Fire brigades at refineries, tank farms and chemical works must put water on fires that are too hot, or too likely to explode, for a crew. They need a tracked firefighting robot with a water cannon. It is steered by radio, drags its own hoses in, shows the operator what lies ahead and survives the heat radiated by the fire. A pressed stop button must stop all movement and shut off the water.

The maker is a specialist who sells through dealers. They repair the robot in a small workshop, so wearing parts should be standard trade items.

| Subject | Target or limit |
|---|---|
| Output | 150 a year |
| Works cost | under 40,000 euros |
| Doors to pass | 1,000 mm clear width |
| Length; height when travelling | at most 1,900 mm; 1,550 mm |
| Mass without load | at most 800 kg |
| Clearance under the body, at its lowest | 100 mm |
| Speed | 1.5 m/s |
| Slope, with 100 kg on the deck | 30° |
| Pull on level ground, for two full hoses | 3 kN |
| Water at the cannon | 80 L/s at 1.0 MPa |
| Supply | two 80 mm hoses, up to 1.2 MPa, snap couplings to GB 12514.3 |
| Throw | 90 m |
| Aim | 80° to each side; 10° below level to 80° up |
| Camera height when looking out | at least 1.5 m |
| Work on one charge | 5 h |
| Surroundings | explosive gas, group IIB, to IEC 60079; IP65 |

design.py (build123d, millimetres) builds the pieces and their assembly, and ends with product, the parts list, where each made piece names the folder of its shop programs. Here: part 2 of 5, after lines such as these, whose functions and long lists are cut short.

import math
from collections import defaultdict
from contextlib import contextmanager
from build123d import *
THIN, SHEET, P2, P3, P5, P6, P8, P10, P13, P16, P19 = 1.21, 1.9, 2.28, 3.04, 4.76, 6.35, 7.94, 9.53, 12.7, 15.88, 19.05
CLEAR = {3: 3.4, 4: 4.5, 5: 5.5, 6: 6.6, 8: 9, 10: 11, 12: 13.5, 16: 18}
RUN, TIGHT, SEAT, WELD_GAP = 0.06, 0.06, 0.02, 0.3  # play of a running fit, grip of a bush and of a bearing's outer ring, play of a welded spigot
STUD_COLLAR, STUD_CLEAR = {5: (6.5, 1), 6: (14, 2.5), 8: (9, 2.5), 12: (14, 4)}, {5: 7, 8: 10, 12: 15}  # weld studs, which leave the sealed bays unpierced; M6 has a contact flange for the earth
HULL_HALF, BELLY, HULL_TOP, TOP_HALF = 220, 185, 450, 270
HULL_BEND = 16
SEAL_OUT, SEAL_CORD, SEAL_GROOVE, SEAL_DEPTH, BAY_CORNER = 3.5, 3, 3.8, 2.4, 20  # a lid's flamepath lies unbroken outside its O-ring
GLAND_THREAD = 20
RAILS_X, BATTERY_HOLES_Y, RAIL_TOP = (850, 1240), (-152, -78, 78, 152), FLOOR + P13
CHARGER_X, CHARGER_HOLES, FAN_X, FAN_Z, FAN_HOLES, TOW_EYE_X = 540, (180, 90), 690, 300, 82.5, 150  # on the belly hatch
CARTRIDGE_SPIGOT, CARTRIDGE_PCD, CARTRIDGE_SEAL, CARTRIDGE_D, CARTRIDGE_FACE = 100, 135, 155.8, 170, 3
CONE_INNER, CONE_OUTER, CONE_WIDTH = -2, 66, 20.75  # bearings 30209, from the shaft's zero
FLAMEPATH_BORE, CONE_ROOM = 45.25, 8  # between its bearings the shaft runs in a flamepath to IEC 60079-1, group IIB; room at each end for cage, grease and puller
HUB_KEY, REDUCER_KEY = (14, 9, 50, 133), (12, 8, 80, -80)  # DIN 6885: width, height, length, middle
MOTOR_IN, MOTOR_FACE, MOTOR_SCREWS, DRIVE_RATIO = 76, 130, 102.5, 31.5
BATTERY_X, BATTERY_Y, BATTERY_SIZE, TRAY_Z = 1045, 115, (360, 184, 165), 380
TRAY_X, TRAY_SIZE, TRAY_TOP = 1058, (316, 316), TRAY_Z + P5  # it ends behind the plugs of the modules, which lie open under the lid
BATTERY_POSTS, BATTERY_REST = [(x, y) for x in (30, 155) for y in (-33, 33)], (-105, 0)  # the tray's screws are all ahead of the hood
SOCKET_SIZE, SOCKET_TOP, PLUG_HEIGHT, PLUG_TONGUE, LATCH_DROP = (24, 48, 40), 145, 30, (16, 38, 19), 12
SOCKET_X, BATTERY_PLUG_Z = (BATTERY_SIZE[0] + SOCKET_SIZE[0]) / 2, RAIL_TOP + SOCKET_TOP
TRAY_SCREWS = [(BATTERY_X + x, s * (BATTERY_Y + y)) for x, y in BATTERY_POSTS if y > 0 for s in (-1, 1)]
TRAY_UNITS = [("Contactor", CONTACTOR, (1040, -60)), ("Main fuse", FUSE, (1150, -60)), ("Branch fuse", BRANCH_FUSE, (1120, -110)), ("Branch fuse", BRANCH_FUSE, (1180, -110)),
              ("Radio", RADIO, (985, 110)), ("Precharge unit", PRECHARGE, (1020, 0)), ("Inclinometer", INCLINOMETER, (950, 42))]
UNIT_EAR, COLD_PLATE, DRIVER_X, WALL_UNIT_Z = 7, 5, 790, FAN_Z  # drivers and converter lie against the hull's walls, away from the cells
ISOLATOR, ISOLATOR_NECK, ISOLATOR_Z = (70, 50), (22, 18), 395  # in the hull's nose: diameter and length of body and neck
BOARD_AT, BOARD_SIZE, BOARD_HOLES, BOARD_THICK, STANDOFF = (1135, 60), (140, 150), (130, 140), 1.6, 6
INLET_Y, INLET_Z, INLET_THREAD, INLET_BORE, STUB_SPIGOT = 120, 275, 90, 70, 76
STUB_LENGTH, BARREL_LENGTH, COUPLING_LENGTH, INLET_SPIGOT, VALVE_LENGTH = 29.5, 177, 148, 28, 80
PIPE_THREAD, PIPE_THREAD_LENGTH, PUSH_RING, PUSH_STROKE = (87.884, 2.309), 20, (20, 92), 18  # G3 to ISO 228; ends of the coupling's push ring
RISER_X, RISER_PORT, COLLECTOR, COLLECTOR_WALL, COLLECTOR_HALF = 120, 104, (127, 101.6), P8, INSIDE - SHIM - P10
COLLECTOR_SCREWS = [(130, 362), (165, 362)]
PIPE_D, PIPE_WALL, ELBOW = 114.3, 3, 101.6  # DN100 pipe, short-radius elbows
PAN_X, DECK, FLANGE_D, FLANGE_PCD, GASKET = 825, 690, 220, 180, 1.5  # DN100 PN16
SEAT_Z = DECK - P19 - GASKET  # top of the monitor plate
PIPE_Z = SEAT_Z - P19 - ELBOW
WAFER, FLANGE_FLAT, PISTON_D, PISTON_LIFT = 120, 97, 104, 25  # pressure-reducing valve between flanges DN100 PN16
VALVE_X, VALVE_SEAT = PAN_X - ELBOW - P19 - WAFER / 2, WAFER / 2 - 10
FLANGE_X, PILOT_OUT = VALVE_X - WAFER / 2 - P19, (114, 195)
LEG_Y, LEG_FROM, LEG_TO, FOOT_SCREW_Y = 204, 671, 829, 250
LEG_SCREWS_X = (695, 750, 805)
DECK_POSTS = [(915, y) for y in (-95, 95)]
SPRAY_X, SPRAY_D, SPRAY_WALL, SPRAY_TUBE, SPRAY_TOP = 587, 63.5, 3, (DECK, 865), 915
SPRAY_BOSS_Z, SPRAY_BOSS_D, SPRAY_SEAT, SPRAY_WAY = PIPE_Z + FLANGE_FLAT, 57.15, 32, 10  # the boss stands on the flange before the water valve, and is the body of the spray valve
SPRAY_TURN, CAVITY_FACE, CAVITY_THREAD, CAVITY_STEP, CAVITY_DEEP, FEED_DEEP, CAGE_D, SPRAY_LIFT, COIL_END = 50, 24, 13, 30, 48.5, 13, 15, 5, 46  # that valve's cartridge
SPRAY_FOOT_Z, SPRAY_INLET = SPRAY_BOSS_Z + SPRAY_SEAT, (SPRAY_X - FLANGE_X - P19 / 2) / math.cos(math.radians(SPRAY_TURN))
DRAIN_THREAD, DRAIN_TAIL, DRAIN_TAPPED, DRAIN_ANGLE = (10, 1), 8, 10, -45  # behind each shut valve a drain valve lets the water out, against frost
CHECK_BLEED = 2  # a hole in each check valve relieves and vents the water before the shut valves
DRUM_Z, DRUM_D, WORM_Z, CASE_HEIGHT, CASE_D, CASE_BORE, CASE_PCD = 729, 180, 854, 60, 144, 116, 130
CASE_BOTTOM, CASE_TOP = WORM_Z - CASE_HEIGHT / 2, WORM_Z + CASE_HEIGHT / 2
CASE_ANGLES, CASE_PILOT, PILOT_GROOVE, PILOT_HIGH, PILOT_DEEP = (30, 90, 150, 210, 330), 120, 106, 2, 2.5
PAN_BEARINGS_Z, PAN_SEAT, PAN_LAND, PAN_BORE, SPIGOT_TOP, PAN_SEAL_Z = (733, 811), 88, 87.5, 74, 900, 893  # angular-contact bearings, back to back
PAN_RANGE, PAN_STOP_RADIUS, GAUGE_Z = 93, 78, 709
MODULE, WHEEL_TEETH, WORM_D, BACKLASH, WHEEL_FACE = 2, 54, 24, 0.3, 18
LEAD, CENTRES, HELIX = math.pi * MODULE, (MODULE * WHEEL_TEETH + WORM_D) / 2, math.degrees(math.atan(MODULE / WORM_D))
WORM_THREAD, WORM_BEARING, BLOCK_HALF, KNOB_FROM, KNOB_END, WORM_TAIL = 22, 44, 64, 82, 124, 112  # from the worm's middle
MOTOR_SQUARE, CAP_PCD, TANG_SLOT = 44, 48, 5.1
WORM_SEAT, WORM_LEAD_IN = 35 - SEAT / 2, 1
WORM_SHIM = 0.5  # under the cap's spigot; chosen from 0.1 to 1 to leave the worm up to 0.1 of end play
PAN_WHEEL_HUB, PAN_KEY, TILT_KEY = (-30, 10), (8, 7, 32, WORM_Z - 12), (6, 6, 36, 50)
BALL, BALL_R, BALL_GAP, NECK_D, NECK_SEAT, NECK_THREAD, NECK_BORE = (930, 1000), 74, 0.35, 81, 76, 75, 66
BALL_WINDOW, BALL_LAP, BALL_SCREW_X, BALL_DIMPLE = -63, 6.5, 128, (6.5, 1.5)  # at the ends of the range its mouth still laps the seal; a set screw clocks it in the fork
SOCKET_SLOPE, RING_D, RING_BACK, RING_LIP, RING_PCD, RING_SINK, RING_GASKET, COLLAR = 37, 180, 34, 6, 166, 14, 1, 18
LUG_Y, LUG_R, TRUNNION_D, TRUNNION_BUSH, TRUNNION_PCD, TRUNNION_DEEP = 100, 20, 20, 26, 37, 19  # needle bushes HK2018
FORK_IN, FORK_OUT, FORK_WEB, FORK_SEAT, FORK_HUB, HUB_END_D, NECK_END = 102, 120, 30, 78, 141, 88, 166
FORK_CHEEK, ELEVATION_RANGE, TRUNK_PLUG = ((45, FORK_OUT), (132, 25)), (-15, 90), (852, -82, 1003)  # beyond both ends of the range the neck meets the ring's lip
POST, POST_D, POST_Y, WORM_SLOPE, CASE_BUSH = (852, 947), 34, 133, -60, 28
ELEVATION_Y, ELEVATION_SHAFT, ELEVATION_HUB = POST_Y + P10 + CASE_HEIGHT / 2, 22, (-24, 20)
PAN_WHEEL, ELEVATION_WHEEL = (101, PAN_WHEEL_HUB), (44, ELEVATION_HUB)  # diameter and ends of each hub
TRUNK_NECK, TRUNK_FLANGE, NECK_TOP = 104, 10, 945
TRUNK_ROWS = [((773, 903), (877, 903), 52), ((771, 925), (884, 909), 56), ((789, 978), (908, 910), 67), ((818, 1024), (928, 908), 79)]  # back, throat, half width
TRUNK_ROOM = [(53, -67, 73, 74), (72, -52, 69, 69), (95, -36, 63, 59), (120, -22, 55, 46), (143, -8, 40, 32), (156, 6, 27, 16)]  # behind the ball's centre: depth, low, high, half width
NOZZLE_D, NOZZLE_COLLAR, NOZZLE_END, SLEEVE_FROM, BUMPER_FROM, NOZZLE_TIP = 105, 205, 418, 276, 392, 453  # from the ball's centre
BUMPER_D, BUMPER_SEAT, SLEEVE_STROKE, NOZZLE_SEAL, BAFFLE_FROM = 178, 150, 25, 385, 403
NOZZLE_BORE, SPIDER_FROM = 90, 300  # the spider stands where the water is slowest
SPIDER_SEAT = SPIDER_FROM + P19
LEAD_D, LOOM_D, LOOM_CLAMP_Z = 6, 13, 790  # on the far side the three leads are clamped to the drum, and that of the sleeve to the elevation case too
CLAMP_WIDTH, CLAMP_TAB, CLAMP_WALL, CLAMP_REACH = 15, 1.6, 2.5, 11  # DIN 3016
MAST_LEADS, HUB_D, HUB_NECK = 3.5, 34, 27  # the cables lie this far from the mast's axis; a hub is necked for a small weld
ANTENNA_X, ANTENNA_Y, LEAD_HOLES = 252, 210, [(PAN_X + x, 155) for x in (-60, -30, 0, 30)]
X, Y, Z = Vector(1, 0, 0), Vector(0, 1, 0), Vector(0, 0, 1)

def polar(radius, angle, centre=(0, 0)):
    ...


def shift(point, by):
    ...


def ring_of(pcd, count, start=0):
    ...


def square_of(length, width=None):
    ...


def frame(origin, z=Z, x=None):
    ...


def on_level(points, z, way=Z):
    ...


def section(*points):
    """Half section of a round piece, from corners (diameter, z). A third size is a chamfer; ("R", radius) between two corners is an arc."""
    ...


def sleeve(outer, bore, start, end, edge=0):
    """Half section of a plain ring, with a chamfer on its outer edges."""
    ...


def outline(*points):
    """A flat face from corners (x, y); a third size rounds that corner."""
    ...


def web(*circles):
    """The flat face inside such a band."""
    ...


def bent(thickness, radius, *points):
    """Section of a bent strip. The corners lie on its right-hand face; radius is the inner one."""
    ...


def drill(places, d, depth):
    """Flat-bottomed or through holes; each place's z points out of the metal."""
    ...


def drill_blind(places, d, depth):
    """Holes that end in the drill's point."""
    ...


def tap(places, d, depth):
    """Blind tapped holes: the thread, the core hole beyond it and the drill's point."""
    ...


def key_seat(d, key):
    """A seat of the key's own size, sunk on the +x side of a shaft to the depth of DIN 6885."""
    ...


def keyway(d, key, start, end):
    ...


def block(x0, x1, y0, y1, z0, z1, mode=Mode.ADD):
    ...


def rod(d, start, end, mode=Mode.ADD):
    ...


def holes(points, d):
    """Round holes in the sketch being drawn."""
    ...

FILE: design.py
def cartridge_band(width):
    """The run of the O-ring that seals the flange to the hull, outside its screws."""
    with BuildSketch() as band:
        Circle((CARTRIDGE_SEAL + width) / 2)
        Circle((CARTRIDGE_SEAL - width) / 2, mode=Mode.SUBTRACT)
    return Pos(0, 0, -P10) * band.sketch


def cartridge_blank():
    seat, shoulder = 85 - 2 * SEAT, CONE_INNER + CONE_WIDTH
    flamepath = [(76, CONE_OUTER - CONE_ROOM), (FLAMEPATH_BORE, CONE_OUTER - CONE_ROOM, 1), (FLAMEPATH_BORE, shoulder + CONE_ROOM, 1), (76, shoulder + CONE_ROOM)]
    with BuildPart() as part:
        revolve(section((seat, -18, 0.6), (CARTRIDGE_SPIGOT, -18, 1), (CARTRIDGE_SPIGOT, -P10), (CARTRIDGE_D, -P10, 0.5), (CARTRIDGE_D, CARTRIDGE_FACE, 1), (105, CARTRIDGE_FACE), (105, 100, 1.5),
                        (seat, 100, 1), (seat, CONE_OUTER), (76, CONE_OUTER), *flamepath, (76, shoulder), (seat, shoulder)), Axis.Z)
    return part.part


def make_cartridge():
    with BuildPart() as part:
        add(cartridge_blank())
        extrude(cartridge_band(SEAL_GROOVE), amount=SEAL_DEPTH, mode=Mode.SUBTRACT)
        drill(on_level(ring_of(CARTRIDGE_PCD, 6), CARTRIDGE_FACE), CLEAR[10], CARTRIDGE_FACE + P10)
    return part.part


def parallel_key(key):
    width, height, length, _ = key
    with BuildPart() as part:
        with BuildSketch():
            SlotOverall(length, width)
        extrude(amount=height)
    return part.part


def input_shaft(start, end, grow=0, mode=Mode.ADD):
    """The motor's 22 mm shaft with its key, along x in the reducer's frame."""
    rod(22 + grow, (start, 0, -MOTOR_IN), (end, 0, -MOTOR_IN), mode)
    block(start, end, -3 - grow / 2, 3 + grow / 2, -MOTOR_IN, -MOTOR_IN + 13.5 + grow, mode)


def motor_screw_places(x):
    return [frame((x, y, z - MOTOR_IN), X) for y, z in square_of(MOTOR_SCREWS)]


def make_reducer():  # z runs along the output, from the hull's inner face
    with BuildPart() as part:
        extrude(Pos(0, 0, -132) * outline((-82, -80, 45), (112, -80, 10), (112, 80, 10), (-82, 80, 45)), amount=112)
        rod(160, (0, 0, -20), (0, 0, 0))
        block(100, MOTOR_FACE, -65, 65, -MOTOR_IN - 65, -MOTOR_IN + 65)
        for z in range(-120, -30, 16):  # cooling grooves
            for side in (-1, 1):
                block(-30, 92, side * 80 - 5, side * 80 + 5, z, z + 8, Mode.SUBTRACT)
        rod(60.1, (0, 0, -132), (0, 0, 0), Mode.SUBTRACT)
        rod(130.2, (0, 0, -MOTOR_IN + 17.7), (0, 0, -MOTOR_IN + 38.1), Mode.SUBTRACT)
        rod(35.1, (34.9, 0, -MOTOR_IN), (MOTOR_FACE, 0, -MOTOR_IN), Mode.SUBTRACT)
        rod(48.2, (69.9, 0, -MOTOR_IN), (90.1, 0, -MOTOR_IN), Mode.SUBTRACT)
        block(34.9, 66, -10, 10, -MOTOR_IN, -MOTOR_IN + 20, Mode.SUBTRACT)
        rod(110.05, (MOTOR_FACE - 6, 0, -MOTOR_IN), (MOTOR_FACE, 0, -MOTOR_IN), Mode.SUBTRACT)
        drill(on_level(ring_of(CARTRIDGE_PCD, 6), 0), 10, 22)
        drill(motor_screw_places(MOTOR_FACE), 8, 20)
    return part.part


def make_reducer_output():
    with BuildPart() as part:
        revolve(sleeve(60, 40, -132, -2), Axis.Z)
        revolve(sleeve(130, 59, -MOTOR_IN + 17.8, -MOTOR_IN + 38), Axis.Z)
        keyway(40, REDUCER_KEY, -132, -2)
    return part.part


def make_reducer_input():
    with BuildPart() as part:
        rod(35, (35, 0, -MOTOR_IN), (MOTOR_FACE - 8, 0, -MOTOR_IN))
        rod(48, (70, 0, -MOTOR_IN), (90, 0, -MOTOR_IN))
        input_shaft(MOTOR_FACE - 58, MOTOR_FACE, 0.04, Mode.SUBTRACT)
    return part.part


def make_drive_motor():  # 130 frame, with its brake and encoder on the tail
    along = Plane((MOTOR_FACE, 0, -MOTOR_IN), x_dir=Y, z_dir=X)
    with BuildPart() as part:
        with BuildSketch(along):
            RectangleRounded(130, 130, 10)
        extrude(amount=14)
        with BuildSketch(along):
            RegularPolygon(61, 8, major_radius=False, rotation=22.5)
        extrude(amount=180)
        revolve(along * section((0, -5), (110, -5), (110, 0), (112, 180), (112, 220, 2), (80, 220), (80, 245, 4), (0, 245)), Axis(along.origin, X))
        block(MOTOR_FACE + 110, MOTOR_FACE + 170, -72, 72, -MOTOR_IN - 25, -MOTOR_IN + 25)  # terminal boxes
        revolve(along * section((0, -5), (25.1, -5), (25.1, 30), (71, 30), (71, 160), (25.1, 160), (25.1, 235), (0, 235)), Axis(along.origin, X), mode=Mode.SUBTRACT)
        drill(motor_screw_places(MOTOR_FACE + 14), CLEAR[8], 14)
    return part.part


def make_motor_rotor():
    with BuildPart() as part:
        rod(25, (MOTOR_FACE - 7, 0, -MOTOR_IN), (MOTOR_FACE + 234, 0, -MOTOR_IN))
        rod(70, (MOTOR_FACE + 31, 0, -MOTOR_IN), (MOTOR_FACE + 159, 0, -MOTOR_IN))
        input_shaft(MOTOR_FACE - 55, MOTOR_FACE - 7)
    return part.part


# ======================================================================== Electrics
def make_battery():
    length, width, height = BATTERY_SIZE
    foot = RAILS_X[1] - BATTERY_X
    with BuildPart() as part:
        with BuildSketch():
            RectangleRounded(length, width, 8)
        extrude(amount=height)
        block(-foot - 12, foot + 12, -55, 55, 0, 5)
        for x, y in [*BATTERY_POSTS, BATTERY_REST]:
            rod(20, (x, y, height), (x, y, TRAY_Z - RAIL_TOP))
        with Locations((SOCKET_X, 0, SOCKET_TOP)):  # keyed power socket, which faces up
            Box(*SOCKET_SIZE, align=(Align.CENTER, Align.CENTER, Align.MAX))
            Box(*[size + 0.1 for size in PLUG_TONGUE], align=(Align.CENTER, Align.CENTER, Align.MAX), mode=Mode.SUBTRACT)
        front = length / 2 + SOCKET_SIZE[0]
        block(front, front + 2, -6, 6, SOCKET_TOP - LATCH_DROP, SOCKET_TOP - LATCH_DROP + 5)  # catch for the plug's latch
        drill(on_level(BATTERY_POSTS, TRAY_Z - RAIL_TOP), 6, 14)
        drill(on_level(square_of(2 * foot, BATTERY_HOLES_Y[3] - BATTERY_HOLES_Y[2]), 5), CLEAR[8], 5)
    return part.part


def make_battery_plug():
    face, hook = SOCKET_SIZE[0] / 2 + 0.2, -LATCH_DROP - 0.1
    latch = outline((0, 26), (face + 4, 26), (face + 4, hook - 6), (face + 2, hook - 6), (face, hook - 1), (face, hook), (face + 2, hook), (face + 2, 22), (0, 22))
    with BuildPart() as part:
        with BuildSketch():
            RectangleRounded(SOCKET_SIZE[0] - 2, SOCKET_SIZE[1], 3)
        extrude(amount=PLUG_HEIGHT)
        Box(*PLUG_TONGUE, align=(Align.CENTER, Align.CENTER, Align.MAX))
        extrude(Plane.XZ * latch, amount=6, both=True)
    return part.part


def make_isolator():  # its neck is screwed through the hull from inside, in sealant
    (body, length), (neck, reach) = ISOLATOR, ISOLATOR_NECK
    with BuildPart() as part:
        revolve(section((0, -length), (body, -length, 3), (body, 0), (neck, 0), (neck, reach, 1), (0, reach)), Axis.Z)
        block(-4, 4, -4, 4, reach, reach + 8)
        drill([Pos(0, 0, reach + 8)], 4, 8)
    return part.part


def make_isolator_handle():
    with BuildPart() as part:
        with BuildSketch():
            add(web(((-36, 0), 5), ((0, 0), 12), ((36, 0), 5), ((0, 0), 12)))
            holes([(0, 0)], CLEAR[4])
        extrude(amount=11)
        block(-4.05, 4.05, -4.05, 4.05, 0, 7.5, Mode.SUBTRACT)
    return part.part


def wall_studs(size):
    return square_of(size[0] + 2 * UNIT_EAR, size[1] - 20)


def wall_unit(size):
    """A bought unit on a cold plate, which gives its heat to what it is bolted to."""
    length, width, height = size
    with BuildPart() as part:
        with BuildSketch():
            RectangleRounded(length + 4 * UNIT_EAR, width, 4)
            holes(wall_studs(size), STUD_CLEAR[5])
        extrude(amount=COLD_PLATE)
        with BuildSketch():
            RectangleRounded(length, width, 4)
        extrude(amount=height)
    return part.part


def unit_ears(size):
    return [(s * (size[0] / 2 + UNIT_EAR), 0) for s in (-1, 1)]


def cased_unit(size):
    """A bought unit in its case, with an ear at each end."""
    length, width, height = size
    with BuildPart() as part:
        with BuildSketch():
            RectangleRounded(length, width, 4)
        extrude(amount=height)
        block(-length / 2 - 2 * UNIT_EAR, length / 2 + 2 * UNIT_EAR, -12, 12, 0, 3)
        drill(on_level(unit_ears(size), 3), CLEAR[4], 3)
    return part.part


def make_charger():
    half = CHARGER_HOLES[0] / 2
    with BuildPart() as part:
        block(-half + 14, half - 14, -56, 56, 0, 60)
        block(-half - 12, half + 12, -56, 56, 0, 5)
        for y in range(-48, 48, 12):
            block(-half, half, y + 2, y + 10, 48, 60, Mode.SUBTRACT)
        drill(on_level(square_of(*CHARGER_HOLES), 5), STUD_CLEAR[8], 5)
    return part.part


def make_fan():
    with BuildPart() as part:
        with BuildSketch():
            RectangleRounded(92, 92, 5)
            holes([(0, 0)], 88)
            Circle(17)
            with PolarLocations(29, 7):
                Rectangle(31, 11)
            holes(square_of(FAN_HOLES), CLEAR[4])
        extrude(amount=25)
    return part.part


def board_holes():
    return square_of(*BOARD_HOLES)


def make_tray():
    with BuildPart() as part:
        with BuildSketch():
            with Locations((TRAY_X, 0)):
                RectangleRounded(*TRAY_SIZE, 15)
            holes(TRAY_SCREWS, CLEAR[6])
            holes([shift(at, ear) for _, size, at in TRAY_UNITS for ear in unit_ears(size)], 4)
            holes([shift(BOARD_AT, p) for p in board_holes()], 3)
        extrude(amount=P5)
    return part.part


def make_control_board():
    with BuildPart() as part:
        with BuildSketch():
            Rectangle(*BOARD_SIZE)
            holes(board_holes(), 3.2)
        extrude(amount=BOARD_THICK)
    return part.part


def grommet(bore, hole):
    with BuildPart() as part:
        revolve(section((bore, -SHEET - 2), (hole, -SHEET - 2), (hole + 1.4, -SHEET - 0.5), (hole + 1.4, -SHEET), (hole, -SHEET), (hole, 0), (hole + 6, 0), (hole + 6, 2, 1), (bore, 2)), Axis.Z)
    return part.part


def make_cable_lug():
    with BuildPart() as part:
        with BuildSketch():
            add(web(((0, 0), 6), ((14, 0), 3)))
            holes([(0, 0)], 6.4)
        extrude(amount=1)
        rod(6, (10, 0, 3), (20, 0, 3))
    return part.part


def make_gland(ways=((0, 0),), bore=12):  # flameproof cable gland, M20 x 1.5
    with BuildPart() as part:
        with BuildSketch():
            RegularPolygon(12, 6, major_radius=False)
        extrude(amount=8)
        revolve(section((0, -12), (GLAND_THREAD, -12), (GLAND_THREAD, 8), (22, 8), (22, 24, 3), (0, 24)), Axis.Z)
        drill(on_level(ways, 24), bore, 36)
    return part.part


def make_twin_gland():  # closes the camera's column round its two cables
    return make_gland([(0, s * MAST_LEADS) for s in (-1, 1)], 6)


# ======================================================================== Pipework
COLLECTOR_TOP, RISER_TOP, PIPE_LENGTH = INLET_Z + COLLECTOR[1] / 2, PIPE_Z - ELBOW, FLANGE_X - RISER_X - ELBOW
SPRAY_BOSS, SPRAY_TAPPING = Pos(SPRAY_X, 0, SPRAY_BOSS_Z) * Rot(0, 0, SPRAY_TURN), frame((polar(-SPRAY_INLET, SPRAY_TURN)[1], FLANGE_FLAT, P19 / 2), Y)
SPRAY_CAVITY, SPRAY_FEED, SPRAY_OUTLET = frame((CAVITY_FACE, 0, SPRAY_SEAT / 2), X, Z), frame((-SPRAY_INLET, 0, 0), -Z), frame((0, 0, SPRAY_SEAT + 20))
MONITOR_DRAIN, SPRAY_DRAIN = frame((*polar(FLANGE_D / 2, DRAIN_ANGLE), P19 / 2), (*polar(1, DRAIN_ANGLE), 0), Z), frame((0, -SPRAY_BOSS_D / 2, SPRAY_SEAT / 2), -Y, X)
MONITOR_DRAIN_DEEP, SPRAY_DRAIN_DEEP = (FLANGE_D - PIPE_D) / 2 + PIPE_WALL + 2, (SPRAY_BOSS_D - CAGE_D) / 2 + 2


def make_collector():
    with BuildPart() as part:
        with BuildSketch(Plane.XZ):
            RectangleRounded(*COLLECTOR, COLLECTOR_WALL + 1)
            RectangleRounded(COLLECTOR[0] - 2 * COLLECTOR_WALL, COLLECTOR[1] - 2 * COLLECTOR_WALL, 1, mode=Mode.SUBTRACT)
        extrude(amount=COLLECTOR_HALF, both=True)
        drill([frame((-COLLECTOR[0] / 2, s * INLET_Y, 0), -X) for s in (-1, 1)], STUB_SPIGOT, COLLECTOR_WALL + 1)
        drill([Pos(0, 0, COLLECTOR[1] / 2)], RISER_PORT, COLLECTOR_WALL + 1)
        drill([frame((0, 0, -COLLECTOR[1] / 2), -Z)], 12, COLLECTOR_WALL + 1)
    return part.part


def make_collector_cap():
    rear, front, low = RISER_X - COLLECTOR[0] / 2, RISER_X + COLLECTOR[0] / 2, INLET_Z - COLLECTOR[1] / 2
    with BuildPart() as part:
        with BuildSketch():
            add(outline((rear, low, 9), (front, low, 9), (front, 380, 9), (112, 380, 9), (112, COLLECTOR_TOP, 5), (rear, COLLECTOR_TOP, 9)))
            holes(COLLECTOR_SCREWS, CLEAR[10])
        extrude(amount=P10)
    return part.part


def pipe(d, wall, length):
    with BuildPart() as part:
        with BuildSketch():
            Circle(d / 2)
            Circle(d / 2 - wall, mode=Mode.SUBTRACT)
        extrude(amount=length)
    return part.part


def make_riser():
    return pipe(PIPE_D, PIPE_WALL, RISER_TOP - COLLECTOR_TOP)


def make_main_pipe():
    return pipe(PIPE_D, PIPE_WALL, PIPE_LENGTH)


def make_elbow():
    with BuildPart() as part:
        with BuildSketch(Plane.XZ):
            with Locations((ELBOW, 0)):
                Circle(PIPE_D / 2)
                Circle(PIPE_D / 2 - PIPE_WALL, mode=Mode.SUBTRACT)
        revolve(axis=Axis.Z, revolution_arc=90)
    return part.part


def flange_holes():
    return ring_of(FLANGE_PCD, 8, 22.5)


def valve_flange(hole):  # drilled to DN100 PN16; its flats clear the hull and the monitor plate
    with BuildPart() as part:
        with BuildSketch():
            Circle(FLANGE_D / 2)
            Rectangle(FLANGE_D, 2 * FLANGE_FLAT, mode=Mode.INTERSECT)
            holes([(0, 0)], PIPE_D - 2 * PIPE_WALL)
            holes(flange_holes(), hole)
        extrude(amount=P19)
    return part.part


def make_valve_flange():
    with BuildPart() as part:
        add(valve_flange(CLEAR[16]))
        drill([SPRAY_TAPPING], SPRAY_WAY, FLANGE_FLAT / 2)
    return part.part


def drain_port(place, depth):
    d, pitch = DRAIN_THREAD
    drill([place], d - pitch, depth)
    drill([place], d, DRAIN_TAPPED)


def make_tapped_flange():
    with BuildPart() as part:
        add(valve_flange(16))
        drain_port(MONITOR_DRAIN, MONITOR_DRAIN_DEEP)
    return part.part


def make_drain_valve():  # drawn shut, as the water's pressure holds it
    d, _ = DRAIN_THREAD
    with BuildPart() as part:
        extrude(hexagon(13, 0), amount=10)
        revolve(section((0, -DRAIN_TAIL), (d, -DRAIN_TAIL, 0.6), (d, 0), (0, 0)), Axis.Z)
        drill([frame((0, 0, -DRAIN_TAIL), -Z)], 6, DRAIN_TAIL)
        drill([Pos(0, 0, 10)], 5, 6)
    return part.part


def make_water_valve():  # z runs with the flow; the pilot lets line water into the core, behind the piston; bonded rubber seals the seat and both flanges
    half, (inner, outer), mouth = WAFER / 2, PILOT_OUT, VALVE_SEAT - PISTON_LIFT
    with BuildPart() as part:
        revolve(section((100, -half), (158, -half), (158, half), (100, half), (100, VALVE_SEAT), (146, VALVE_SEAT, 12), (146, -30), (100, 4 - half)), Axis.Z)
        revolve(section((0, -54), (PISTON_D + 6, -20), (PISTON_D + 6, mouth), (0, mouth)), Axis.Z)  # core
        block(-76, 76, -6, 6, -20, mouth - 5)  # its ribs
        drill([Pos(0, 0, mouth)], PISTON_D + 0.1, PISTON_LIFT + 15)
        rod(40, (75, 0, 0), (inner, 0, 0))
        extrude(Plane.YZ.offset(inner) * outline((-35, -45, 10), (35, -45, 10), (35, 45, 10), (-35, 45, 10)), amount=outer - inner)  # pilot
    return part.part


def make_valve_disc():  # a hollow piston, drawn open
    face = VALVE_SEAT - PISTON_LIFT
    tail = face - PISTON_LIFT - 15
    with BuildPart() as part:
        revolve(section((0, face), (PISTON_D, face), (PISTON_D, tail), (PISTON_D - 8, tail), (PISTON_D - 8, face - 6), (0, face - 6)), Axis.Z)
    return part.part


def make_monitor_plate():  # drilled to DN100 PN16
    wide = LEG_Y + P10 + 3
    with BuildPart() as part:
        with BuildSketch():
            add(outline((LEG_FROM, -wide, 10), (LEG_TO + 5, -wide, 10), (940, -105, 20), (940, 105, 20), (LEG_TO + 5, wide, 10), (LEG_FROM, wide, 10)))
            holes([(PAN_X, 0)], 100)
            holes([shift(p, (PAN_X, 0)) for p in flange_holes()], 16)
            holes(DECK_POSTS, 6)
            add(web((LEAD_HOLES[0], 10), (LEAD_HOLES[-1], 10)), mode=Mode.SUBTRACT)
        extrude(amount=P19)
    return part.part


def make_monitor_leg():
    with BuildPart() as part:
        extrude(Plane.YZ * bent(P10, HULL_BEND, (LEG_Y, SEAT_Z - P19), (LEG_Y, HULL_TOP), (TOP_HALF, HULL_TOP)), amount=(LEG_TO - LEG_FROM) / 2, both=True)
        drill(on_level([(x - (LEG_FROM + LEG_TO) / 2, FOOT_SCREW_Y) for x in LEG_SCREWS_X], HULL_TOP + P10), CLEAR[12], P10)
    return part.part


def make_monitor_gasket():
    with BuildPart() as part:
        with BuildSketch():
            Circle(FLANGE_D / 2)
            holes([(0, 0)], 100)
            holes(flange_holes(), CLEAR[16])
        extrude(amount=GASKET)
    return part.part


def make_inlet_stub():  # M90 x 2 with an O-ring in its relief
    groove, end = STUB_LENGTH + 3.5, STUB_LENGTH + INLET_SPIGOT
    with BuildPart() as part:
        revolve(section((INLET_BORE, -7), (STUB_SPIGOT - WELD_GAP, -7, 0.5), (STUB_SPIGOT - WELD_GAP, 0), (84, 0), (84, 8), (112, 16), (112, STUB_LENGTH, 1), (INLET_THREAD, STUB_LENGTH),
                        (INLET_THREAD, groove), (84.4, groove), (84.4, groove + 4.7), (INLET_THREAD, groove + 4.7), (INLET_THREAD, end, 1.5), (INLET_BORE, end, 0.5)), Axis.Z)
    return part.part


def spanner_holes():
    return [frame((0, s * 55, 112), Y * s) for s in (-1, 1)]


def make_inlet_barrel():  # a lead-in of 20 degrees for the stub's O-ring; G3 with a flat gasket for the coupling
    seat, far, thread = INLET_SPIGOT + VALVE_LENGTH, BARREL_LENGTH - PIPE_THREAD_LENGTH, PIPE_THREAD[0]
    with BuildPart() as part:
        revolve(section((92, 0), (100, 0, 1), (100, 55), (110, 65), (110, 118), (102, 118), (102, 142), (110, 142), (110, 165), (100, BARREL_LENGTH), (thread, BARREL_LENGTH),
                        (thread, far), (90, far), (90, far - 4), (INLET_BORE, far - 4), (INLET_BORE, seat), (86, seat), (86, INLET_SPIGOT + 4), (91, INLET_SPIGOT + 4),
                        (91, INLET_SPIGOT), (INLET_THREAD, INLET_SPIGOT), (INLET_THREAD, 9), (90.2, 9), (90.2, 2.5)), Axis.Z)
        drill_blind(spanner_holes(), 8, 6)  # for a pin spanner
    return part.part


def make_hose_coupling():  # male half of the snap coupling to GB 12514.3, size 80
    tail, shoulder = -PIPE_THREAD_LENGTH - 1.5, PUSH_RING[1] + PUSH_STROKE
    with BuildPart() as part:
        revolve(section((INLET_BORE, tail), (PIPE_THREAD[0], tail, 1.5), (PIPE_THREAD[0], 0), (98, 0, 1), (98, 14), (84, PUSH_RING[0]), (76, PUSH_RING[0]), (76, shoulder), (82, shoulder),
                        (82, COUPLING_LENGTH - 5), (79, COUPLING_LENGTH), (INLET_BORE, COUPLING_LENGTH, 0.5)), Axis.Z)
        for side in (-1, 1):  # spanner flats
            block(-30, 30, *sorted((side * 45, side * 50)), 0, PUSH_RING[0], Mode.SUBTRACT)
    return part.part


def make_push_ring():  # slid toward the hose, it lifts the claws off the shoulder
    start, end = PUSH_RING
    with BuildPart() as part:
        revolve(section((76.2, start), (98, start, 1), (98, start + 6, 1), (82, start + 6), (82, end, 1.5), (76.2, end)), Axis.Z)
    return part.part


def make_check_valve():  # drawn open
    with BuildPart() as part:
        revolve(section((78, 0), (85.9, 0), (85.9, VALVE_LENGTH), (62, VALVE_LENGTH), (62, VALVE_LENGTH - 8), (78, VALVE_LENGTH - 20)), Axis.Z)
        block(-41, 41, -3, 3, 0, 12)
        revolve(section((0, 0), (12, 0), (12, 22), (64, 32), (64, 36), (0, 48)), Axis.Z)
        rod(CHECK_BLEED, (0, 24, 22), (0, 24, 48), Mode.SUBTRACT)
    return part.part


def spray_boss_blank():  # M27 x 2
    seat = SPRAY_SEAT
    with BuildPart() as part:
        revolve(section((0, 0), (SPRAY_BOSS_D, 0), (SPRAY_BOSS_D, seat, 0.5), (27, seat), (27, seat + 2), (23.8, seat + 2), (23.8, seat + 5), (27, seat + 5), (27, seat + 20, 1.5), (0, seat + 20)), Axis.Z)
    return part.part


def make_spray_boss():  # the water comes up behind the cartridge's nose, and leaves round its cage
    with BuildPart() as part:
        add(spray_boss_blank())
        drill([SPRAY_CAVITY * Pos(0, 0, 5)], 28, 5)
        drill([SPRAY_CAVITY], 20, CAVITY_THREAD)
        drill_blind([SPRAY_CAVITY], 18.5, CAVITY_STEP)
        drill([SPRAY_CAVITY], CAGE_D, CAVITY_DEEP)
        drill_blind([SPRAY_FEED], SPRAY_WAY, FEED_DEEP)
        drill_blind([SPRAY_OUTLET], 12, SPRAY_SEAT / 2 + 20)
        drain_port(SPRAY_DRAIN, SPRAY_DRAIN_DEEP)
    return part.part


def make_spray_valve():  # M20 x 1.5, with its own seals on nose and collar
    seat = 1 - CAVITY_STEP
    with BuildPart() as part:
        extrude(hexagon(22, 0), amount=10)
        revolve(section((0, seat - 8), (CAGE_D - 0.05, seat - 8), (CAGE_D - 0.05, 1 - CAVITY_THREAD), (20, 1 - CAVITY_THREAD), (20, 10), (32, 10), (32, COIL_END, 2), (0, COIL_END)), Axis.Z)
        rod(SPRAY_WAY, (0, 0, seat - 8), (0, 0, seat), Mode.SUBTRACT)
        rod(12, (0, 0, seat), (0, 0, 20 + SPRAY_LIFT), Mode.SUBTRACT)
        drill([frame((*p, seat + 4), (*p, 0)) for p in ring_of(CAGE_D, 4)], 7, 4)
    return part.part


def make_spray_poppet():  # drawn shut
    with BuildPart() as part:
        rod(11.9, (0, 0, 1 - CAVITY_STEP), (0, 0, 20))
    return part.part


def make_spray_foot():
    top, spigot = SPRAY_TUBE[0] - SPRAY_FOOT_Z, SPRAY_D - 2 * SPRAY_WALL - WELD_GAP
    with BuildPart() as part:
        revolve(section((28.4, 0), (SPRAY_D, 0, 3), (SPRAY_D, top), (spigot, top), (spigot, top + 14, 0.5), (30, top + 14), (30, 22), (27, 22), (27, 5), (27.1, 5), (27.1, 1.8)), Axis.Z)
    return part.part


def make_spray_tube():
    return pipe(SPRAY_D, SPRAY_WALL, SPRAY_TUBE[1] - SPRAY_TUBE[0])


def spray_head_blank():  # a chamfer marks its seam with the tube
    top, spigot = SPRAY_TOP - SPRAY_TUBE[1], SPRAY_D - 2 * SPRAY_WALL - WELD_GAP
    with BuildPart() as part:
        revolve(section((32, -8), (spigot, -8, 0.5), (spigot, 0), (SPRAY_D, 0, 1), (SPRAY_D, top - 5), (50, top), (0, top), (0, top - 14), (32, top - 14)), Axis.Z)
    return part.part


def make_spray_head():
    with BuildPart() as part:
        add(spray_head_blank())
        drill([Pos(0, 0, SPRAY_TOP - SPRAY_TUBE[1])], 12, 14)
    return part.part


def make_sprayer():  # the jet strikes the cone and leaves as an umbrella of fine drops, which fall on the whole robot
    with BuildPart() as part:
        extrude(hexagon(17, 0), amount=4)
        revolve(section((0, -12), (12, -12, 0.6), (12, 0), (0, 0)), Axis.Z)
        drill([Pos(0, 0, 4)], 6, 16)
        revolve(section((0, 6), (36, 12), (36, 14, 1), (0, 14)), Axis.Z)
        for side in (-1, 1):
            block(*sorted((side * 5, side * 8)), -1, 1, 4, 12)
    return part.part


# ======================================================================== Monitor
CENTRE = Vector(BALL[0], 0, BALL[1])
SOCKET_WAY = X.rotate(Axis.Y, -SOCKET_SLOPE)
SOCKET = frame(CENTRE, SOCKET_WAY, Z.rotate(Axis.Y, -SOCKET_SLOPE))
JET = frame(CENTRE, X, Z)
TO_WORM = X.rotate(Axis.Y, 90 - WORM_SLOPE)  # from the elevation axis to its worm
PAN_CASE = Pos(PAN_X, 0, WORM_Z)
ELEVATION_CASE = frame(CENTRE + Y * ELEVATION_Y, -Y, X.rotate(Axis.Y, -WORM_SLOPE))
CASE_POST = tuple((ELEVATION_CASE.inverse() * Pos(POST[0], 0, POST[1])).position)[:2]
TRUNK_FACE, COUNTERSINK, KNOB_SET_SCREW = RING_BACK + RING_GASKET, 22.4, frame((14, 0, 8), X)
JOURNAL_D, TRUNNION_TIP, CASE_SEAL = TRUNNION_D - 0.03, LUG_Y - TRUNNION_DEEP + 2 - FORK_OUT, POST_Y + P10 / 2 - FORK_OUT
GAUGE_PORT, CASE_NIPPLE = frame((-58.5, 0, GAUGE_Z), -X), frame((30, -CENTRES - 30, 0), -Y)
NEAR_CHEEK = Edge.make_line(*[(x, -y, 15) for x, y in FORK_CHEEK])
FORK_PLUG = frame(NEAR_CHEEK @ 0.4, (NEAR_CHEEK % 0).cross(Z))  # like the trunk's, a mounting point that its screw closes
BALL_SCREW = frame((BALL_SCREW_X, NECK_SEAT / 2 + 10, 0), Y)

LOOM_CLAMP = frame((0, DRUM_D / 2, LOOM_CLAMP_Z), Y, -X)
COVER_FACE = ELEVATION_CASE * Pos(0, 0, -CASE_HEIGHT / 2 - P5)
LEAD_CLAMPS = {angle: COVER_FACE * frame((*polar(CASE_PCD / 2, angle), 0), -Z, (*polar(1, CASE_ANGLES[0]), 0)) for angle in (CASE_ANGLES[-1], CASE_ANGLES[1])}  # in line, under two of the cover's screws


def case_holes():
    return [polar(CASE_PCD / 2, a) for a in CASE_ANGLES]


def ring_holes():
    return ring_of(RING_PCD, 8, 22.5)


def pan_stop_screws():
    """Under the drum; their heads meet the post at the ends of the range."""
    spare = 2 * math.degrees(math.asin((P16 + 13) / 4 / PAN_STOP_RADIUS))
    return on_level([polar(PAN_STOP_RADIUS, s * (180 - PAN_RANGE - spare)) for s in (1, -1)], DRUM_Z, -Z)


def make_monitor_flange():  # DN100 PN16
    with BuildPart() as part:
        with BuildSketch():
            Circle(FLANGE_D / 2)
            holes([(0, 0)], 110 + WELD_GAP)
            holes([(-PAN_STOP_RADIUS, 0)], 12 + WELD_GAP)
            holes(flange_holes(), CLEAR[16])
        extrude(amount=P19)
    return part.part


def make_pan_stop():
    top = DRUM_Z - DECK - 1
    with BuildPart() as part:
        revolve(section((0, -12), (12, -12, 0.5), (12, 0), (P16, 0), (P16, top, 1), (0, top)), Axis.Z)
    return part.part


def make_pressure_sensor():
    with BuildPart() as part:
        extrude(hexagon(19, 0), amount=8)
        revolve(section((0, -12), (12, -12, 0.6), (12, 8), (19, 8), (19, 42, 1), (12, 42), (12, 52), (0, 52)), Axis.Z)
    return part.part


def make_pan_spigot():
    low, high, clip = PAN_BEARINGS_Z[0], PAN_BEARINGS_Z[1] + 13, WORM_Z + PAN_WHEEL_HUB[1]
    with BuildPart() as part:
        revolve(section((100, DECK - 15), (110, DECK - 15, 1), (110, DECK), (120, DECK), (120, DRUM_Z - 1, 1), (98, DRUM_Z - 1), (98, low), (90.02, low), (90.02, high - 1, 0.6), (PAN_SEAT - 0.1, high - 1),
                        (PAN_SEAT - 0.1, clip), (84.5, clip), (84.5, clip + 3.15), (PAN_SEAT - 0.1, clip + 3.15), (PAN_SEAT - 0.1, CASE_TOP - 6), (PAN_LAND, CASE_TOP - 5), (PAN_LAND, PAN_SEAL_Z - 2.4),
                        (82.4, PAN_SEAL_Z - 2.4), (82.4, PAN_SEAL_Z + 2.4), (PAN_LAND, PAN_SEAL_Z + 2.4), (PAN_LAND, SPIGOT_TOP, 1), (PAN_BORE, SPIGOT_TOP, 1), (PAN_BORE, DRUM_Z - 8)), Axis.Z)
        key_seat(PAN_SEAT, PAN_KEY)
        drill([GAUGE_PORT * Pos(0, 0, 2)], 23, 2)
        drill([GAUGE_PORT], 12, 24)
    return part.part


def make_pan_drum():
    low, high, seat = PAN_BEARINGS_Z[0] + 13, PAN_BEARINGS_Z[1], 115 - SEAT
    with BuildPart() as part:
        revolve(section((seat, DRUM_Z, 1), (DRUM_D, DRUM_Z, 4), (DRUM_D, 810), (CASE_D + 4, CASE_BOTTOM), (CASE_PILOT - 0.1, CASE_BOTTOM), (CASE_PILOT - 0.1, CASE_BOTTOM + 2.5, 0.4), (seat, CASE_BOTTOM + 2.5, 0.6),
                        (seat, high), (108, high), (108, low), (seat, low)), Axis.Z)
        tap(on_level(case_holes(), CASE_BOTTOM), 6, 13)
        tap(pan_stop_screws(), 8, 14)
        tap([LOOM_CLAMP], 6, 16)
    return part.part


def clamp_eye(d):
    """The middle of a clamp's loop, from the seat of its screw; z runs along the leads."""
    return frame((CLAMP_REACH + d / 2, 0, CLAMP_WALL + d / 2), Y, X)


def cable_clamp(d):
    with BuildPart() as part:
        block(-CLAMP_WIDTH / 2, CLAMP_REACH + d / 2, -CLAMP_WIDTH / 2, CLAMP_WIDTH / 2, 0, CLAMP_TAB)
        with BuildSketch(Plane(clamp_eye(d))):
            Circle(d / 2 + CLAMP_WALL)
            Circle(d / 2, mode=Mode.SUBTRACT)
        extrude(amount=CLAMP_WIDTH / 2, both=True)
        drill([Pos(0, 0, CLAMP_TAB)], CLEAR[6], CLAMP_TAB)
    return part.part


def case_plan():
    waist = math.sqrt((CASE_D / 2) ** 2 - BLOCK_HALF ** 2)
    with BuildSketch() as plan:
        Circle(CASE_D / 2)
        add(outline((-BLOCK_HALF, -CENTRES - 30, 4), (BLOCK_HALF, -CENTRES - 30, 4), (BLOCK_HALF, 0), (-BLOCK_HALF, 0)))
        fillet([v for v in plan.vertices() if abs(v.Y + waist) < 0.1], 10)
    return plan.sketch


def make_worm_case():  # packed with EP grease; its flat joints are closed with liquid gasket
    with BuildPart() as part:
        with BuildSketch():
            add(case_plan())
            holes([(0, 0)], CASE_BORE)
            holes(case_holes(), CLEAR[6])
        extrude(amount=CASE_HEIGHT / 2, both=True)
        drill([frame((0, 0, -CASE_HEIGHT / 2), -Z)], CASE_PILOT, 3)
        revolve(sleeve(CASE_PILOT - RUN, CASE_BORE, CASE_HEIGHT / 2, CASE_HEIGHT / 2 + PILOT_HIGH), Axis.Z)  # centres the trunk, or the case on its plate
        drill([CASE_NIPPLE], 6, 16)
        ends = [frame((s * BLOCK_HALF, -CENTRES, 0), X * s, Y) for s in (1, -1)]
        drill(ends[:1], WORM_SEAT, 2 * BLOCK_HALF)  # angular-contact bearings 7003, held by the spigots of cap and motor
        for end in ends:
            revolve(end * section((0, 0), (WORM_SEAT + 2 * WORM_LEAD_IN * math.tan(math.radians(30)), 0), (WORM_SEAT, -WORM_LEAD_IN), (0, -WORM_LEAD_IN)), Axis(end.position, X), mode=Mode.SUBTRACT)
        tap([ends[0] * Pos(*p) for p in square_of(MOTOR_SQUARE)] + [ends[1] * Pos(*p) for p in ring_of(CAP_PCD, 4, 45)], 5, 9)
    return part.part


def worm_blank():
    end = WORM_BEARING + 10
    with BuildPart() as part:
        revolve(section((0, -WORM_TAIL), (12, -WORM_TAIL, 0.6), (12, -end - 1), (17.01, -end - 1, 0.6), (17.01, -WORM_BEARING), (19.8, -WORM_BEARING), (19.8, -36), (18.4, -36), (18.4, -WORM_THREAD),
                        (WORM_D + 2 * MODULE, -WORM_THREAD), (WORM_D + 2 * MODULE, WORM_THREAD), (18.4, WORM_THREAD), (18.4, 36), (19.8, 36), (19.8, WORM_BEARING), (17.01, WORM_BEARING),
                        (17.01, end), (16.9, end + 0.5), (16.9, end + 9, 0.6), (0, end + 9)), Axis.Z)
    return part.part


def make_worm():  # single start, right-handed
    root, tip, flank = WORM_D / 2 - 1.25 * MODULE, WORM_D / 2 + 1.25 * MODULE, 1.25 * MODULE * math.tan(math.radians(20))
    space = section((2 * root, -LEAD / 4 + flank), (2 * tip, -LEAD / 4 - flank), (2 * tip, LEAD / 4 + flank), (2 * root, LEAD / 4 - flank))
    turn = Solid.sweep(space, Wire([Edge.make_helix(LEAD, LEAD, WORM_D / 2)]), is_frenet=True)
    with BuildPart() as part:
        add(worm_blank())
        for k in range(-4, 4):
            add(Pos(0, 0, k * LEAD) * turn, mode=Mode.SUBTRACT)
        block(-10, 10, -TANG_SLOT / 2, TANG_SLOT / 2, WORM_BEARING + 11, WORM_BEARING + 20, Mode.SUBTRACT)  # slot for the motor's tang
        block(4.5, 7, -6, 6, -WORM_TAIL, -WORM_TAIL + 30, Mode.SUBTRACT)  # flat for the knob
    return part.part


def wheel_teeth():
    """The rim of a throated worm wheel, with the middle of a tooth on +x. Away from the middle plane the teeth rise and thicken round the worm."""
    pitch, slope = MODULE * WHEEL_TEETH / 2, math.tan(math.radians(20))
    base = pitch * math.cos(math.radians(20))
    involute = lambda r: math.tan(math.acos(base / r)) - math.acos(base / r)

    def layer(z):
        throat = lambda r: min(CENTRES - math.sqrt(max((CENTRES - r) ** 2 - z ** 2, 0)), pitch + 1.5 * MODULE)
        gain = 1.6 * slope * (math.hypot(WORM_D / 2, z) - WORM_D / 2)
        half = lambda r: math.degrees((LEAD / 2 - BACKLASH + gain) / (2 * pitch) + involute(pitch) - involute(r))
        root, tip, edges = throat(pitch - 1.2 * MODULE), throat(pitch + MODULE), []
        radii = (root, (root + tip) / 2, tip)
        for k in range(WHEEL_TEETH):
            middle = 360 * k / WHEEL_TEETH + math.degrees(z * math.tan(math.radians(HELIX)) / pitch)
            up, down = [polar(r, middle - half(r)) for r in radii], [polar(r, middle + half(r)) for r in radii[::-1]]
            edges += [Edge.make_three_point_arc(*up), Edge.make_line(up[2], down[0]), Edge.make_three_point_arc(*down),
                      Edge.make_line(down[2], polar(root, middle + 360 / WHEEL_TEETH - half(root)))]
        return Pos(0, 0, z) * Wire(edges)

    return Solid.make_loft([layer(k * WHEEL_FACE / 4) for k in range(-2, 3)])


def worm_wheel(bore, hub, ends, key):
    face = WHEEL_FACE / 2
    with BuildPart() as part:
        add(wheel_teeth())
        revolve(section((bore, ends[0], 0.5), (hub, ends[0], 2), (hub, -face), (hub - 4, face), (hub - 4, ends[1]), (bore, ends[1], 0.5)), Axis.Z)
        drill([Pos(0, 0, ends[1])], bore, ends[1] - ends[0])
        keyway(bore, key, *ends)
    return part.part


def make_pan_wheel():
    return worm_wheel(PAN_SEAT, *PAN_WHEEL, PAN_KEY)


def make_elevation_wheel():
    return worm_wheel(ELEVATION_SHAFT, *ELEVATION_WHEEL, TILT_KEY)


def make_worm_cap():
    with BuildPart() as part:
        revolve(section((28, WORM_SHIM - 10), (34.9, WORM_SHIM - 10, 0.5), (34.9, 0), (60, 0), (60, 6, 1), (30, 6), (24, 14), (12.2, 14), (12.2, 0), (22, 0), (22, -6, 0.5), (28, -6)), Axis.Z)
        drill(on_level(ring_of(CAP_PCD, 4, 45), 6), CLEAR[5], 6)
    return part.part


def make_hand_knob():
    length = KNOB_END - KNOB_FROM
    with BuildPart() as part:
        revolve(section((0, 0), (26, 0, 1), (28, 14), (48, 26), (72, 30), (72, length, 3), (0, length)), Axis.Z)
        drill(on_level(ring_of(84, 6), length), 26, length - 24)
        drill([frame((0, 0, 0), -Z)], 12.05, WORM_TAIL - KNOB_FROM)
        drill([KNOB_SET_SCREW], 5, 12)
    return part.part


def make_monitor_motor():
    with BuildPart() as part:
        with BuildSketch():
            RectangleRounded(58, 58, 5)
        extrude(amount=8)
        revolve(section((28, -10), (34.9, -10), (34.9, 0), (53, 0), (53, 52), (60, 52), (60, 108), ("R", 26), (20, 133), (0, 133), (0, 40), (12.1, 40), (12.1, 3), (28, 3)), Axis.Z)
        drill(on_level(square_of(MOTOR_SQUARE), 8), CLEAR[5], 8)
    return part.part


def make_monitor_motor_shaft():  # a socket with a tang
    with BuildPart() as part:
        revolve(section((17, -8.5), (24, -8.5), (24, 2.9), (12, 2.9), (12, 39), (0, 39), (0, -0.9), (17, -0.9)), Axis.Z)
        block(-10, 10, -2.5, 2.5, -8.5, 0)
    return part.part


def trunk_skin(stock=0):
    """The trunk's outside: an elbow that swells from the pan axis to the socket."""
    def oval(back, throat, half):
        a, b = Vector(back[0], 0, back[1]), Vector(throat[0], 0, throat[1])
        return Wire([Edge.make_ellipse((b - a).length / 2, half, Plane((a + b) / 2, x_dir=b - a, z_dir=(b - a).cross(Y)))])

    across = SOCKET_WAY.rotate(Axis.Y, 90) * (RING_D / 2 - 5)
    mouth = [CENTRE - SOCKET_WAY * (TRUNK_FACE + COLLAR - 6) + across * s for s in (-1, 1)]
    with BuildPart() as part:
        add(Solid.make_loft([oval(*row) for row in TRUNK_ROWS] + [oval(*[(p.X, p.Z) for p in mouth], RING_D / 2 - 5.1)]))
        revolve(Pos(PAN_X, 0) * section((0, CASE_TOP - stock), (CASE_D, CASE_TOP - stock), (CASE_D, CASE_TOP + TRUNK_FLANGE, 1), (TRUNK_NECK + 8, CASE_TOP + TRUNK_FLANGE), ("R", -3),
                                        (TRUNK_NECK + 2, CASE_TOP + TRUNK_FLANGE + 3), (TRUNK_NECK + 2, 903), (96, 908), (0, 908)),
                Axis((PAN_X, 0, 0), Z))
        revolve(SOCKET * section((0, -TRUNK_FACE - COLLAR), (RING_D, -TRUNK_FACE - COLLAR, 4), (RING_D, stock - TRUNK_FACE), (0, stock - TRUNK_FACE)), Axis(CENTRE, SOCKET_WAY))
        rod(POST_D, (POST[0], 30, POST[1]), (POST[0], POST_Y + stock, POST[1]))  # carries the elevation drive
        rod(20, (TRUNK_PLUG[0], -30, TRUNK_PLUG[2]), TRUNK_PLUG)
    return part.part


def trunk_room():
    """The chamber behind the ball; it tapers, so that its core draws out of the socket."""
    def oval(depth, low, high, half):
        return SOCKET * Wire([Edge.make_ellipse((high - low) / 2, half, Plane(((high + low) / 2, 0, -depth)))])

    return Solid.make_loft([oval(TRUNK_FACE - 4, -77, 77.2, 77), *[oval(*row) for row in TRUNK_ROOM]])


def make_trunk():
    with BuildPart() as part:
        add(trunk_skin())
        add(trunk_room(), mode=Mode.SUBTRACT)
        rod(PAN_BORE, (PAN_X, 0, CASE_TOP), (PAN_X, 0, NECK_TOP), Mode.SUBTRACT)
        lead_in = CASE_TOP + PILOT_DEEP
        revolve(Pos(PAN_X, 0) * section((0, CASE_TOP), (CASE_PILOT, CASE_TOP), (CASE_PILOT, lead_in), (PAN_SEAT + 2.3, lead_in), (PAN_SEAT, lead_in + 2), (PAN_SEAT, SPIGOT_TOP + 1), (0, SPIGOT_TOP + 1)),
                Axis((PAN_X, 0, 0), Z), mode=Mode.SUBTRACT)
        drill(on_level([shift(p, (PAN_X, 0)) for p in case_holes()], CASE_TOP + TRUNK_FLANGE), CLEAR[6], TRUNK_FLANGE)
        tap([SOCKET * p for p in on_level(ring_holes(), -TRUNK_FACE)], 6, 10)
        tap([frame((POST[0], POST_Y, POST[1]), Y)], 10, 24)
        tap([frame(TRUNK_PLUG, -Y)], 8, 14)
    return part.part


def make_socket_gasket():
    with BuildPart() as part:
        with BuildSketch():
            Circle(RING_D / 2)
            holes([(0, 0)], 153)
            holes(ring_holes(), CLEAR[6])
        extrude(amount=RING_GASKET)
    return part.part


def ring_blank(outer=2 * LUG_Y + 6):  # the ball touches only the O-ring: 12 bar shift it 0.2 outward, and under 0.1 across the gap
    bore, groove = 2 * (BALL_R + BALL_GAP), 2 * BALL_R + 5.6
    with BuildPart() as part:
        revolve(section((bore, -RING_BACK, 0.5), (outer, -RING_BACK), (outer, LUG_R), (156, LUG_R), (156, RING_LIP), (bore, RING_LIP, 2), (bore, 2.4), (groove, 2.4), (groove, -2.4), (bore, -2.4)), Axis.Z)
    return part.part


def ring_plan():
    with BuildSketch() as plan:
        Circle(RING_D / 2)
        Rectangle(2 * LUG_R, 2 * LUG_Y)
        fillet([v for v in plan.vertices() if abs(abs(v.X) - LUG_R) < 0.1 and abs(v.Y) < LUG_Y - 1], 6.5)
    return plan.sketch


def make_socket_ring():
    with BuildPart() as part:
        add(ring_blank())
        extrude(ring_plan(), amount=RING_BACK, both=True, mode=Mode.INTERSECT)
        for s in (-1, 1):  # only the lugs stand above the lip
            block(*sorted((s * LUG_R, s * LUG_Y)), -LUG_Y, LUG_Y, RING_LIP, LUG_R, Mode.SUBTRACT)
        drill(on_level(ring_holes(), RING_LIP), CLEAR[6], RING_LIP + RING_BACK)
        drill(on_level(ring_holes(), RING_LIP), 11, RING_SINK)
        drill([frame((0, s * LUG_Y, 0), Y * s) for s in (-1, 1)], TRUNNION_BUSH, TRUNNION_DEEP)
    return part.part


def ball_blank():  # z runs along the jet
    rim, neck = 2 * math.sqrt(BALL_R ** 2 - BALL_WINDOW ** 2), math.sqrt(BALL_R ** 2 - (NECK_D / 2) ** 2)
    with BuildPart() as part:
        revolve(section((rim - 3, BALL_WINDOW), (rim, BALL_WINDOW), ("R", BALL_R), (2 * BALL_R, 0), ("R", BALL_R), (NECK_D, neck), (NECK_D, FORK_SEAT), (NECK_SEAT + TIGHT, FORK_SEAT), (NECK_SEAT + TIGHT, FORK_HUB - 3),
                        (NECK_THREAD, FORK_HUB - 1), (NECK_THREAD, FORK_HUB + 2), (71.8, FORK_HUB + 2), (71.8, FORK_HUB + 5), (NECK_THREAD, FORK_HUB + 5), (NECK_THREAD, NECK_END, 1.5), (NECK_BORE, NECK_END), (NECK_BORE, 0)), Axis.Z)
    return part.part


def ball_mouth():
    """A vee across the ball, in (x, z). At each end of the range one flank lies just behind the seal, and the water comes in round both sides of the other."""
    swing = ELEVATION_RANGE[1] - SOCKET_SLOPE
    apex = (0, -BALL_LAP / math.cos(math.radians(swing)))
    return Plane.XZ * outline((*apex, 10), *[(*polar(BALL_R + 26, angle, apex), 10) for angle in (swing - 180, -swing)])


def make_ball():
    with BuildPart() as part:
        add(ball_blank())
        extrude(ball_mouth(), amount=BALL_R, both=True, mode=Mode.SUBTRACT)
        drill([frame((0, -NECK_SEAT / 2 - 1, BALL_SCREW_X), -Y)], BALL_DIMPLE[0], BALL_DIMPLE[1] + 1)
    return part.part


def trunnion_place(side, y):
    return frame((0, side * y, 0), Y * side, TO_WORM)


def fork_body(stock=0):
    """Two deep cheeks run straight from the eyes to a long hub, for the 20.6 kN with which 12 bar push the ball out."""
    (knee, toe), swing = FORK_CHEEK, ELEVATION_RANGE[1] - SOCKET_SLOPE
    with BuildPart() as part:
        extrude(outline((-40, -FORK_OUT), (knee[0], -knee[1], 50), (toe[0], -toe[1]), toe, (*knee, 50), (-40, FORK_OUT)), amount=80, both=True)
        extrude(Plane.XZ * web(((0, 0), 27), ((28, 47), 12), ((135, 27), 14), ((135, -27), 14), ((48, -42), 12)), amount=FORK_OUT + 1, both=True, mode=Mode.INTERSECT)
        revolve(frame((0, 0, 0), X, Z) * section((0, 60), (106, 60), (106, 88), (HUB_END_D, FORK_HUB), *[(HUB_END_D, FORK_HUB + stock)] * bool(stock), (0, FORK_HUB + stock)), Axis.X)
        block(-50, FORK_WEB, stock - FORK_IN, FORK_IN - stock, -80, 80, Mode.SUBTRACT)
        rod(2 * BALL_R + 5, (0, 0, -80), (0, 0, 80), Mode.SUBTRACT)
        for side in (-1, 1):  # room for the ring at the ends of the range
            add(frame((0, 0, 0), X.rotate(Axis.Y, side * swing), Y) * Solid.make_box(RING_D + 4, 2 * RING_D, 100, Plane((-RING_D / 2 - 2, -RING_D, RING_LIP + 2 - 100))), mode=Mode.SUBTRACT)
    return part.part


def make_fork():
    with BuildPart() as part:
        add(fork_body())
        rod(NECK_SEAT, (0, 0, 0), (FORK_HUB, 0, 0), Mode.SUBTRACT)
        rod(NECK_D + 2, (0, 0, 0), (FORK_SEAT, 0, 0), Mode.SUBTRACT)
        tap([FORK_PLUG], 8, 14)
        drill([BALL_SCREW], 6, 12)
        for s in (-1, 1):
            drill([trunnion_place(s, FORK_OUT)], TRUNNION_D, FORK_OUT - FORK_IN)
            tap([trunnion_place(s, FORK_OUT) * Pos(*p) for p in ring_of(TRUNNION_PCD, 4, 45)], 5, 11)
        drill([trunnion_place(1, FORK_OUT) * Pos(*p) for p in ring_of(TRUNNION_PCD, 2)], 5, FORK_OUT - FORK_IN)  # dowels that carry the drive's torque
    return part.part


def trunnion(stock, *top):  # its journal is case-hardened and ground, for the needles, and is fitted in grease
    journal = JOURNAL_D + 2 * stock
    with BuildPart() as part:
        revolve(section((0, TRUNNION_TIP), (journal, TRUNNION_TIP, 1 + stock), (journal, 0), (50, 0), (50, 6, 1), *top), Axis.Z)
        drill(on_level(ring_of(TRUNNION_PCD, 4, 45), 6), CLEAR[5], 6)
    return part.part


def make_trunnion(stock=0):
    return trunnion(stock, (0, 6))


def make_drive_trunnion(stock=0):
    seat, end = (ELEVATION_Y + z - FORK_OUT for z in ELEVATION_HUB)
    with BuildPart() as part:
        add(trunnion(stock, (25 - RUN, 6), (25 - RUN, seat, 0.4), (ELEVATION_SHAFT - 0.02, seat), (ELEVATION_SHAFT - 0.02, end - 1, 0.6), (0, end - 1)))
        revolve(sleeve(26, 22.6, CASE_SEAL - 1.05, CASE_SEAL + 1.05), Axis.Z, mode=Mode.SUBTRACT)
        key_seat(ELEVATION_SHAFT, TILT_KEY)
        drill(on_level(ring_of(TRUNNION_PCD, 2), 6), 5, 6)
        tap([Pos(0, 0, end - 1)], 8, 12)
    return part.part


def make_wheel_washer():
    with BuildPart() as part:
        with BuildSketch():
            Circle(17)
            holes([(0, 0)], CLEAR[8])
        extrude(amount=P5)
    return part.part


def make_case_plate():
    with BuildPart() as part:
        with BuildSketch():
            add(web(((0, 0), CASE_D / 2), (CASE_POST, 22)))
            holes([(0, 0)], CASE_BUSH)
            holes(case_holes(), 6)
        extrude(amount=P10)
        revolve(sleeve(CASE_PILOT, PILOT_GROOVE, 0, PILOT_DEEP), Axis.Z, mode=Mode.SUBTRACT)
        with Locations(frame((*CASE_POST, 0), -Z)):
            CounterSinkHole(CLEAR[10] / 2, COUNTERSINK / 2, counter_sink_angle=90)
    return part.part


def make_case_cover():
    with BuildPart() as part:
        with BuildSketch():
            Circle(CASE_D / 2)
            holes(case_holes(), CLEAR[6])
        extrude(amount=P5)
    return part.part


def make_nozzle_body():  # M75 x 2 onto the ball's neck, behind an O-ring
    d, clip, land = NOZZLE_D - 0.1, NOZZLE_COLLAR + P13, NECK_THREAD + 0.1
    with BuildPart() as part:
        revolve(section((land + 1.3, FORK_HUB), (HUB_END_D, FORK_HUB), (120, 170), (120, NOZZLE_COLLAR, 1), (d, NOZZLE_COLLAR), (d, clip), (101, clip), (101, clip + 4.15), (d, clip + 4.15),
                        (d, NOZZLE_SEAL - 2.4), (NOZZLE_D - 5.6, NOZZLE_SEAL - 2.4), (NOZZLE_D - 5.6, NOZZLE_SEAL + 2.4), (d, NOZZLE_SEAL + 2.4), (d, NOZZLE_END, 1.5), (98, NOZZLE_END),
                        (NOZZLE_BORE, NOZZLE_END - 4), (NOZZLE_BORE, SPIDER_SEAT + 3.15), (93.5, SPIDER_SEAT + 3.15), (93.5, SPIDER_SEAT), (NOZZLE_BORE, SPIDER_SEAT), (NOZZLE_BORE, SPIDER_FROM),
                        (NOZZLE_BORE - 5, SPIDER_FROM), (NECK_BORE, 235), (NECK_BORE, NECK_END + 4), (NECK_THREAD + 1, NECK_END + 4), (NECK_THREAD + 1, NECK_END), (NECK_THREAD, NECK_END),
                        (NECK_THREAD, FORK_HUB + 5), (land, FORK_HUB + 5), (land, FORK_HUB + 1.8)), Axis.Z)
    return part.part


def make_spider():
    with BuildPart() as part:
        with BuildSketch():
            Circle(11)
            with PolarLocations(25, 3):
                Rectangle(50, 6)
            Circle(NOZZLE_BORE / 2 - 0.2, mode=Mode.INTERSECT)
            holes([(0, 0)], 12.3)
        extrude(amount=P19)
    return part.part


def make_stem():
    seat = SPIDER_SEAT
    with BuildPart() as part:
        revolve(section((0, SPIDER_FROM - 17), (12, SPIDER_FROM - 17, 1), (12, seat - 8), (9.4, seat - 8), (9.4, seat - 5), (12, seat - 5), (12, seat), (19.05, seat), (19.05, BAFFLE_FROM), (9.4, BAFFLE_FROM),
                        (9.4, BAFFLE_FROM + 3), (12, BAFFLE_FROM + 3), (12, BAFFLE_FROM + 20, 1), (0, BAFFLE_FROM + 20)), Axis.Z)
    return part.part
